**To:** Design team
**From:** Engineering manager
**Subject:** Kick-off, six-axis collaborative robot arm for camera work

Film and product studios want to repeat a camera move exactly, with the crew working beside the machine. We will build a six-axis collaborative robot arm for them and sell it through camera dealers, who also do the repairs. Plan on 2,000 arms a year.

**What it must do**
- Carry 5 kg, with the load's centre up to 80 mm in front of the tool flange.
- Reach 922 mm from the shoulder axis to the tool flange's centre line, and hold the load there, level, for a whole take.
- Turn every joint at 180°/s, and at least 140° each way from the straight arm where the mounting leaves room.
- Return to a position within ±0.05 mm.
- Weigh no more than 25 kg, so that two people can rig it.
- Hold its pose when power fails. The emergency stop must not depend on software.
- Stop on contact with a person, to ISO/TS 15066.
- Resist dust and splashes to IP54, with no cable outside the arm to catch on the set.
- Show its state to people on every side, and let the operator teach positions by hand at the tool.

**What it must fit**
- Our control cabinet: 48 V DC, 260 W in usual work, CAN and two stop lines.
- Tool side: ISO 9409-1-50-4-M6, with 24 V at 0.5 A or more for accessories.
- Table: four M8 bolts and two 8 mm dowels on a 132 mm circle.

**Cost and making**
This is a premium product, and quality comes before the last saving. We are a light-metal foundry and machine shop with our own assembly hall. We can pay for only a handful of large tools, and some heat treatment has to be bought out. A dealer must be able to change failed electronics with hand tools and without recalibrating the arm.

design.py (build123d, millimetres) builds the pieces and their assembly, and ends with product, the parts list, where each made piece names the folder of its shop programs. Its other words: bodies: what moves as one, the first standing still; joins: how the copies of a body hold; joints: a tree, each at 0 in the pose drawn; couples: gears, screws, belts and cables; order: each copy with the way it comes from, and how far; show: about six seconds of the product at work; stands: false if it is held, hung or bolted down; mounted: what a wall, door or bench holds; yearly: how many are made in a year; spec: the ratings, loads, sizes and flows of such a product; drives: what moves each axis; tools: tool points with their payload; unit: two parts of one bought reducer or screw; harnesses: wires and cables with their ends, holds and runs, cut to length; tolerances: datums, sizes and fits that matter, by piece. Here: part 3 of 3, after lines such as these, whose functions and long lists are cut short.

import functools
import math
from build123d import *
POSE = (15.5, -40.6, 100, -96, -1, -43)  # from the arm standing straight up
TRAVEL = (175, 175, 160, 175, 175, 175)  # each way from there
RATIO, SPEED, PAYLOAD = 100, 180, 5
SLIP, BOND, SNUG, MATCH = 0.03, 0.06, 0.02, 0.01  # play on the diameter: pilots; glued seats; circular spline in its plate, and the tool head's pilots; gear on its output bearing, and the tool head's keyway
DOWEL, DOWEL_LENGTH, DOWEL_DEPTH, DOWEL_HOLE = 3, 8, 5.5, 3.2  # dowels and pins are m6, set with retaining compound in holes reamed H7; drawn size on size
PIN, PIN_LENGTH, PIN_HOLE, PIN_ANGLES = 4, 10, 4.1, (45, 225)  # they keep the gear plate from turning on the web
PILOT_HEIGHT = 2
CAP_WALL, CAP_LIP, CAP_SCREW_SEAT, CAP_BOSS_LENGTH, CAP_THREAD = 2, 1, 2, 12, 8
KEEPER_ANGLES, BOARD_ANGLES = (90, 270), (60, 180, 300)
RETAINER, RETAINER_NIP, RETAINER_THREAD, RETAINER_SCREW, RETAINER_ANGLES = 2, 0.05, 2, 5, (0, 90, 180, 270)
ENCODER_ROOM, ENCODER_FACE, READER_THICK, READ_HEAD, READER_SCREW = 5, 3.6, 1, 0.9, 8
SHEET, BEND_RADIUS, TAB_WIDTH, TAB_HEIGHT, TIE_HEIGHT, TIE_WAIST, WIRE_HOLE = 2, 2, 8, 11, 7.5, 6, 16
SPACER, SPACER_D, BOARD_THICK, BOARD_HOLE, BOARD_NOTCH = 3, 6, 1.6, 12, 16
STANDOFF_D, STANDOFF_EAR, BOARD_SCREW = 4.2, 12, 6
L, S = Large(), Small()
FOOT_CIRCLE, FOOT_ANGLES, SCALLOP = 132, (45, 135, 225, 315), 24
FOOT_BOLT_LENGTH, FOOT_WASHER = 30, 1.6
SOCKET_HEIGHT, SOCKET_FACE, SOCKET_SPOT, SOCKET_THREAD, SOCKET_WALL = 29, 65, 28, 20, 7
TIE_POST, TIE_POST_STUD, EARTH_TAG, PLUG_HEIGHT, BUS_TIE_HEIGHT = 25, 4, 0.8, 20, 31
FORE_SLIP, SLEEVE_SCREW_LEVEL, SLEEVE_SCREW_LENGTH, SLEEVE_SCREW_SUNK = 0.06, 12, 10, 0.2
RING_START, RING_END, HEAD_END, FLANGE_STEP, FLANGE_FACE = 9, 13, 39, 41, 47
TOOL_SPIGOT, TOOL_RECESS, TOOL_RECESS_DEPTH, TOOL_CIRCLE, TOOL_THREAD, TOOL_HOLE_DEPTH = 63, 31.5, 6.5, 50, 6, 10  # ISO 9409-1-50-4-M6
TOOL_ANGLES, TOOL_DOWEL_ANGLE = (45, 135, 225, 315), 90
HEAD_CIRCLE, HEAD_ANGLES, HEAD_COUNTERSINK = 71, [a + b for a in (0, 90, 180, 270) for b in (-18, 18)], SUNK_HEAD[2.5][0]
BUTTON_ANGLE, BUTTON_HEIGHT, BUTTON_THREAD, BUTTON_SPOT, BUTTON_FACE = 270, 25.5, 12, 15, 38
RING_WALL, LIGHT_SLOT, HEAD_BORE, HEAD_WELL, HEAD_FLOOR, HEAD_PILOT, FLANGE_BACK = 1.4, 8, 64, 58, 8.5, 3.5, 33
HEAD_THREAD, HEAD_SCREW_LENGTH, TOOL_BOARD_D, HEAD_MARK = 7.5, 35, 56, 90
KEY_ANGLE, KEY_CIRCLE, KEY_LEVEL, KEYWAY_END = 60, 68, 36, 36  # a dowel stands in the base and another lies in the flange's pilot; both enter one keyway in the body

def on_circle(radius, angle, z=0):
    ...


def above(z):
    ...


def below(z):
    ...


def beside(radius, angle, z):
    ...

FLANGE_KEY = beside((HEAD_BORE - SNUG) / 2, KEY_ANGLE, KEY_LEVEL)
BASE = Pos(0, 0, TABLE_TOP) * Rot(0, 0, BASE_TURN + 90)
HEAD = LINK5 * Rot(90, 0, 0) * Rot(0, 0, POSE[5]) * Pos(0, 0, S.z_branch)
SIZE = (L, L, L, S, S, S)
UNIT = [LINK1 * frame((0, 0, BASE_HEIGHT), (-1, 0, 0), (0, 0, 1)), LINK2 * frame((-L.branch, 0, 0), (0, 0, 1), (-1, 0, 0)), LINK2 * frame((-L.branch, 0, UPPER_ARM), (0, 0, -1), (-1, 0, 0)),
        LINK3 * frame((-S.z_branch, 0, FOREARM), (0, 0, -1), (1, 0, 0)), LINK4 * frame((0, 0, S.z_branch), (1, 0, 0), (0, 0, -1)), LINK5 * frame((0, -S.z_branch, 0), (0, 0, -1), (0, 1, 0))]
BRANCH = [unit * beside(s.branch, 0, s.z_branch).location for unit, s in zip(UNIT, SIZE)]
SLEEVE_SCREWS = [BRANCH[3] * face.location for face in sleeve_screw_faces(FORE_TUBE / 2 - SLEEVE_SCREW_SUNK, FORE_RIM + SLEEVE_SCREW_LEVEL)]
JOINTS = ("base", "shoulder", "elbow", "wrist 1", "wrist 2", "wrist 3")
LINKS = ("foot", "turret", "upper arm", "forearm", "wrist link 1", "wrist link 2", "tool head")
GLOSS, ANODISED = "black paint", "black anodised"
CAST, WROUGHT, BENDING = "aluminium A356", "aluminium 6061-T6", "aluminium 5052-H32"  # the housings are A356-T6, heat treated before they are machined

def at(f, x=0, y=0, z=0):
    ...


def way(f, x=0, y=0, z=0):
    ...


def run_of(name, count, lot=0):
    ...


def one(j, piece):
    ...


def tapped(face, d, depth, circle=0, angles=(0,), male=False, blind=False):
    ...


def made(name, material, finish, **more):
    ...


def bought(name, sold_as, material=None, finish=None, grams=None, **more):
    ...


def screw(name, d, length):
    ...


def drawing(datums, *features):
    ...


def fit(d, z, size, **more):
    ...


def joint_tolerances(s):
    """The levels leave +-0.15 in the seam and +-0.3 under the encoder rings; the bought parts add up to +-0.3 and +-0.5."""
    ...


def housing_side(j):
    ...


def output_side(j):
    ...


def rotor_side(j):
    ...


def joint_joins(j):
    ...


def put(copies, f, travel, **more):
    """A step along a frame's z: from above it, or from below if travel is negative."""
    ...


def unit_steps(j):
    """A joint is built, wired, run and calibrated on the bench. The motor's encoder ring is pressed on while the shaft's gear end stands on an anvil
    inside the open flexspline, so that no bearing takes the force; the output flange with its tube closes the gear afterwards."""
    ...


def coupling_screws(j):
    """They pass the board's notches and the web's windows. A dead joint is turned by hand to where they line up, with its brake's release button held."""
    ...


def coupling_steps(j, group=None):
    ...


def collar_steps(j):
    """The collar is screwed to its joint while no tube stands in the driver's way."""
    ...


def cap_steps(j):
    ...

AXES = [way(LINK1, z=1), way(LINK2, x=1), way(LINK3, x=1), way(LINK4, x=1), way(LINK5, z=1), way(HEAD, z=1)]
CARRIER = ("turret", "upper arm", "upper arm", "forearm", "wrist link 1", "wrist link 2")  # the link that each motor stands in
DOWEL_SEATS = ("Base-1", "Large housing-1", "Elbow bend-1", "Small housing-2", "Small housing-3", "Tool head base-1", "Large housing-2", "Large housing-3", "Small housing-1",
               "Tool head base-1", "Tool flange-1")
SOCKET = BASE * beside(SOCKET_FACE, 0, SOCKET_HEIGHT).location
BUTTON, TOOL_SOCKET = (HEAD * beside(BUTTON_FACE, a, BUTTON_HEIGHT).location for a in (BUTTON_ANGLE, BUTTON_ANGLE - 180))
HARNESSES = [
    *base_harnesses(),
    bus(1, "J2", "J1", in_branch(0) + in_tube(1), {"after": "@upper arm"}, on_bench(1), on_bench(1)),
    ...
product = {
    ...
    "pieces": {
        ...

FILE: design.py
        **made("Tool head base", WROUGHT, ANODISED, threads=tapped(below(0), S.screw, HEAD_THREAD, S.circle, S.holes, blind=True)
               + tapped(above(RING_END), 2.5, CAP_THREAD + 1, HEAD_CIRCLE, HEAD_ANGLES, blind=True)
               + tapped(above(HEAD_FLOOR), 3, HEAD_FLOOR - PILOT_HEIGHT - 0.3, S.pillar_circle, BOARD_ANGLES)),
        **made("Tool board", "FR4", "green"),
        **made("Light ring", "PC", "#22b83a plastic"),
        **made("Tool head body", WROUGHT, ANODISED, threads=[t for a in (BUTTON_ANGLE, BUTTON_ANGLE - 180) for t in tapped(beside(BUTTON_FACE, a, BUTTON_HEIGHT), BUTTON_THREAD, BUTTON_FACE - HEAD_BORE / 2)]),
        **made("Tool flange", WROUGHT, "bright aluminium", threads=tapped(above(FLANGE_FACE), TOOL_THREAD, TOOL_HOLE_DEPTH, TOOL_CIRCLE, TOOL_ANGLES, blind=True)),
        **screw("Base cover screw", 3, 8), **screw("Board screw", 3, BOARD_SCREW), **screw("Cap screw", 2.5, 8),
        **screw("Collar screw", 4, 12), **screw("Forearm screw", 3, 10), **screw("Tool board screw", 3, 10),
        **screw("Retainer screw", RETAINER_THREAD, RETAINER_SCREW), **screw("Foot bolt", 8, FOOT_BOLT_LENGTH),
        **bought("Foot washer", "ISO7089 M8", finish="blackened steel"),
        **bought("Reader screw", f"ISO7380 M3x{READER_SCREW}", finish="blackened steel"),
        **bought("Board standoff", f"STANDOFF M3x{SHEET + SPACER}"),
        **bought("Sleeve screw", f"ISO10642 M3x{SLEEVE_SCREW_LENGTH}", finish="blackened steel"),
        **bought("Earth screw", "ISO4762 M4x5"),
        **bought("Tool flange screw", f"ISO10642 M2.5x{HEAD_SCREW_LENGTH}", finish="zinc steel"),
        **bought("Grease plug", "ISO4026 M3x4"),
        **bought("Dowel", f"ISO2338 {DOWEL}x{DOWEL_LENGTH}"),
        **bought("Plate pin", f"ISO2338 {PIN}x{PIN_LENGTH}"),
        **bought("Board spacer", f"aluminium spacer 3.2 x {SPACER_D} x {SPACER}", "aluminium", "aluminium", 0.2),
        **bought("Tie post", f"hexagon standoff M3 x {TIE_POST}, male and female", "brass", "brass", 5, threads=tapped(above(0), 3, TIE_POST_STUD, male=True)),
        **bought("Base socket", "circular connector M23, 8 pins, panel, 160 V, 30 A power and 5 A signal contacts", "brass, nickel plated", "nickel", 55, threads=tapped(above(0), SOCKET_THREAD, 10, male=True)),
        **bought("Tool socket", "circular connector M8, 8 pins, flush panel socket with leads, 30 V, 1.5 A", "brass, nickel plated", "nickel", 10, threads=tapped(above(0), BUTTON_THREAD, 8, male=True)),
        **bought("Teach button", "panel push button 12 mm, momentary, flush, 2 A", "stainless steel 304", "stainless steel", 6, threads=tapped(above(0), BUTTON_THREAD, 12, male=True))},
    "bodies": {
        "foot": ["Base-1", *output_side(0)],
        "turret": housing_side(0) + output_side(1),
        "upper arm": housing_side(1) + housing_side(2) + ["Upper arm tube-1", "Dowel-7", "Dowel-8", *run_of("Upper arm collar", 2), *run_of("Collar cover", 2), *run_of("Collar screw", 2 * L.count)],
        "forearm": output_side(2) + housing_side(3) + ["Elbow bend-1", "Forearm tube-1", "Forearm flange-1", "Dowel-9", *run_of("Forearm screw", S.count), *run_of("Sleeve screw", len(SLEEVE_SCREWS))],
        "wrist link 1": output_side(3) + housing_side(4),
        "wrist link 2": output_side(4) + housing_side(5),
        "tool head": output_side(5) + ["Tool head base-1", "Small bus grommet-4", "Tool board-1", "Light ring-1", "Tool head body-1", "Teach button-1", "Tool socket-1", "Tool flange-1",
                                       "Dowel-10", "Dowel-11", *run_of("Board spacer", 3), *run_of("Tool board screw", 3), *run_of("Tool flange screw", len(HEAD_ANGLES))],
        **{f"J{j + 1} motor": rotor_side(j) for j in range(6)}},
    "joins": [*[join for j in range(6) for join in joint_joins(j)], *[[f"Dowel-{k + 1}", seat, "press"] for k, seat in enumerate(DOWEL_SEATS)],
              *[[collar, "Upper arm tube-1", "glue"] for collar in run_of("Upper arm collar", 2)], *[[cover, "Upper arm tube-1", "press"] for cover in run_of("Collar cover", 2)],
              ["Elbow bend-1", "Forearm tube-1", "glue"], ["Small bus grommet-4", "Tool board-1", "press"],
              *[["Light ring-1", seat, "glue"] for seat in ("Tool head base-1", "Tool head body-1")]],  # the light ring's glue is a bed of clear silicone
    # There are no hard stops: the controller keeps the ranges, and keeps the links off each other and off the table.
    "joints": [*[{"name": JOINTS[j], "type": "hinge", "on": LINKS[j], "moves": LINKS[j + 1], "at": at(UNIT[j], z=SIZE[j].z_roller + SIZE[j].roller_width / 2), "axis": AXES[j],
                  "range": [round(end * TRAVEL[j] - POSE[j], 1) for end in (-1, 1)]} for j in range(6)],
               *[{"name": f"{JOINTS[j]} rotor", "type": "hinge", "on": CARRIER[j], "moves": f"J{j + 1} motor", "at": at(UNIT[j], z=SIZE[j].z_stack), "axis": AXES[j]} for j in range(6)]],
    "couples": [{"follows": f"{JOINTS[j]} rotor", "drive": JOINTS[j], "ratio": RATIO if j < 2 else -RATIO, "between": [one(j, "wave generator"), one(j, "circular spline" if j < 2 else "flexspline")], "unit": True}
                for j in range(6)],
    # The brakes slip at 250 or 30 N m: over twice the load at full stretch, and under the 369 or 70 N m that the gears bear in a sudden stop.
    # rated is the gear's lasting torque; the motors give 168 and 25 N m through it. Stretched level with 5 kg, the shoulder holds 110 N m; wrist 1 holds 13 with the load 100 off the flange.
    "drives": [{"joint": JOINTS[j], "by": [one(j, "motor stator"), one(j, "motor rotor")], "rated": SIZE[j].rated, "peak": SIZE[j].peak, "speed": SPEED, "brake": True} for j in range(6)],
    "tools": [{"on": "Tool flange-1", "at": at(HEAD, z=FLANGE_FACE), "payload_kg": PAYLOAD}],
    "harnesses": HARNESSES,
    "tolerances": {
        "Tool flange": drawing([[TOOL_CIRCLE / 2, 0, FLANGE_FACE], [TOOL_RECESS / 2, 0, FLANGE_FACE - 3]], fit(TOOL_RECESS, FLANGE_FACE - 3, "H7"), fit(TOOL_SPIGOT, FLANGE_FACE - 3, "h8"),
                               fit(HEAD_BORE - SNUG, KEY_LEVEL, "js7"), {"at": list(on_circle(TOOL_CIRCLE / 2, TOOL_DOWEL_ANGLE, FLANGE_FACE - 3)), "size": "H7", "position": 0.05}),
        "Tool head body": drawing([[HEAD_CIRCLE / 2, 0, RING_END], [0, HEAD_BORE / 2, KEY_LEVEL]], fit(HEAD_BORE, KEY_LEVEL, "H7")),
        "Tool head base": drawing([[0, S.circle / 2, 0], [0, S.pilot / 2, 1]], {"at": list(on_circle((HEAD_BORE - SNUG) / 2, HEAD_ANGLES[0], RING_END + 1)), "size": "js7"}),
        **joint_tolerances(L), **joint_tolerances(S)},

    "order": [
        *[step for j in range(6) for step in unit_steps(j)],
        # Both links are bonded cold, with epoxy, in jigs. The upper arm's holds J2 and J3 by their output flanges on one flat plate, and so sets their axes parallel.
        {"group": "upper tube", "steps": [{"put": ["Upper arm tube-1"]}, *[put(f"Collar cover-{k}", BRANCH[k], -30) for k in (1, 2)]]},
        {"group": "elbow", "steps": collar_steps(2)},
        {"group": "upper arm", "steps": [*collar_steps(1), put("@upper tube", BRANCH[1], 50), put("@elbow", BRANCH[2], -50)]},
        {"group": "forearm", "steps": [{"put": ["Elbow bend-1"]}, put("Forearm tube-1", BRANCH[3], -50), put("Dowel-3", UNIT[2], 20)]},
        {"group": "tool flange", "steps": [{"put": ["Tool flange-1"]}, put("Dowel-11", HEAD * FLANGE_KEY.location, 20)]},
        {"group": "wrist", "steps": [
            {"put": ["Tool head base-1"]}, *coupling_steps(5), *coupling_steps(4), *coupling_steps(3), *[put(c, BRANCH[3], 50) for c in ("Dowel-9", "Forearm flange-1", run_of("Forearm screw", S.count))]]},
        {"put": ["Base-1"]}, put("Base socket-1", SOCKET, 30), put([*run_of("Tie post", 2), "Earth screw-1"], BASE, 90),
        *coupling_steps(0), *coupling_steps(1, "@upper arm"), put("@forearm", UNIT[2], -30), coupling_screws(2),
        put("@wrist", BRANCH[3], -50), *[put(f"Sleeve screw-{k + 1}", f, 20) for k, f in enumerate(SLEEVE_SCREWS)],
        *[put(c, HEAD, 40) for c in ("Dowel-10", run_of("Board spacer", 3), "Tool board-1", run_of("Tool board screw", 3), "Small bus grommet-4", "Light ring-1", "Tool head body-1")],
        put("Teach button-1", BUTTON, 30), put("Tool socket-1", TOOL_SOCKET, 30), put("@tool flange", HEAD, 20), put(run_of("Tool flange screw", len(HEAD_ANGLES)), HEAD, 45),
        *[step for j in range(6) for step in cap_steps(j)],
        put("Base cover-1", BASE, -30), put(run_of("Base cover screw", 4), BASE, -30),
        *[{"put": [f"{piece}-{k + 1}"], "path": [way(BASE, z=FOOT_BOLT_LENGTH + 5), way(BASE, *on_circle(200, a))]} for piece in ("Foot washer", "Foot bolt") for k, a in enumerate(FOOT_ANGLES)]],
    "show": [{"light": True, "seconds": 0.5}] + [{"move": dict(zip(JOINTS, move)), "seconds": seconds} for move, seconds in (
        ((-70, 55, -15, 85, 50, 40), 1.5), ((20, 75, -30, 70, 0, 130), 1.5), ((110, 55, -15, 85, -50, 40), 1.5), ((0, 0, 0, 0, 0, 0), 1.5))],
    "stands": False,
    "mounted": ["Base-1", *run_of("Foot bolt", 4)],  # the bolts go into the user's table, which has the two dowels
    "spec": {"grams": 21000, "volts": 48, "watts": 260, "ip": 54, "mates": [["Tool flange-1", "PCD 50"], ["Base-1", "PCD 132"]]}}
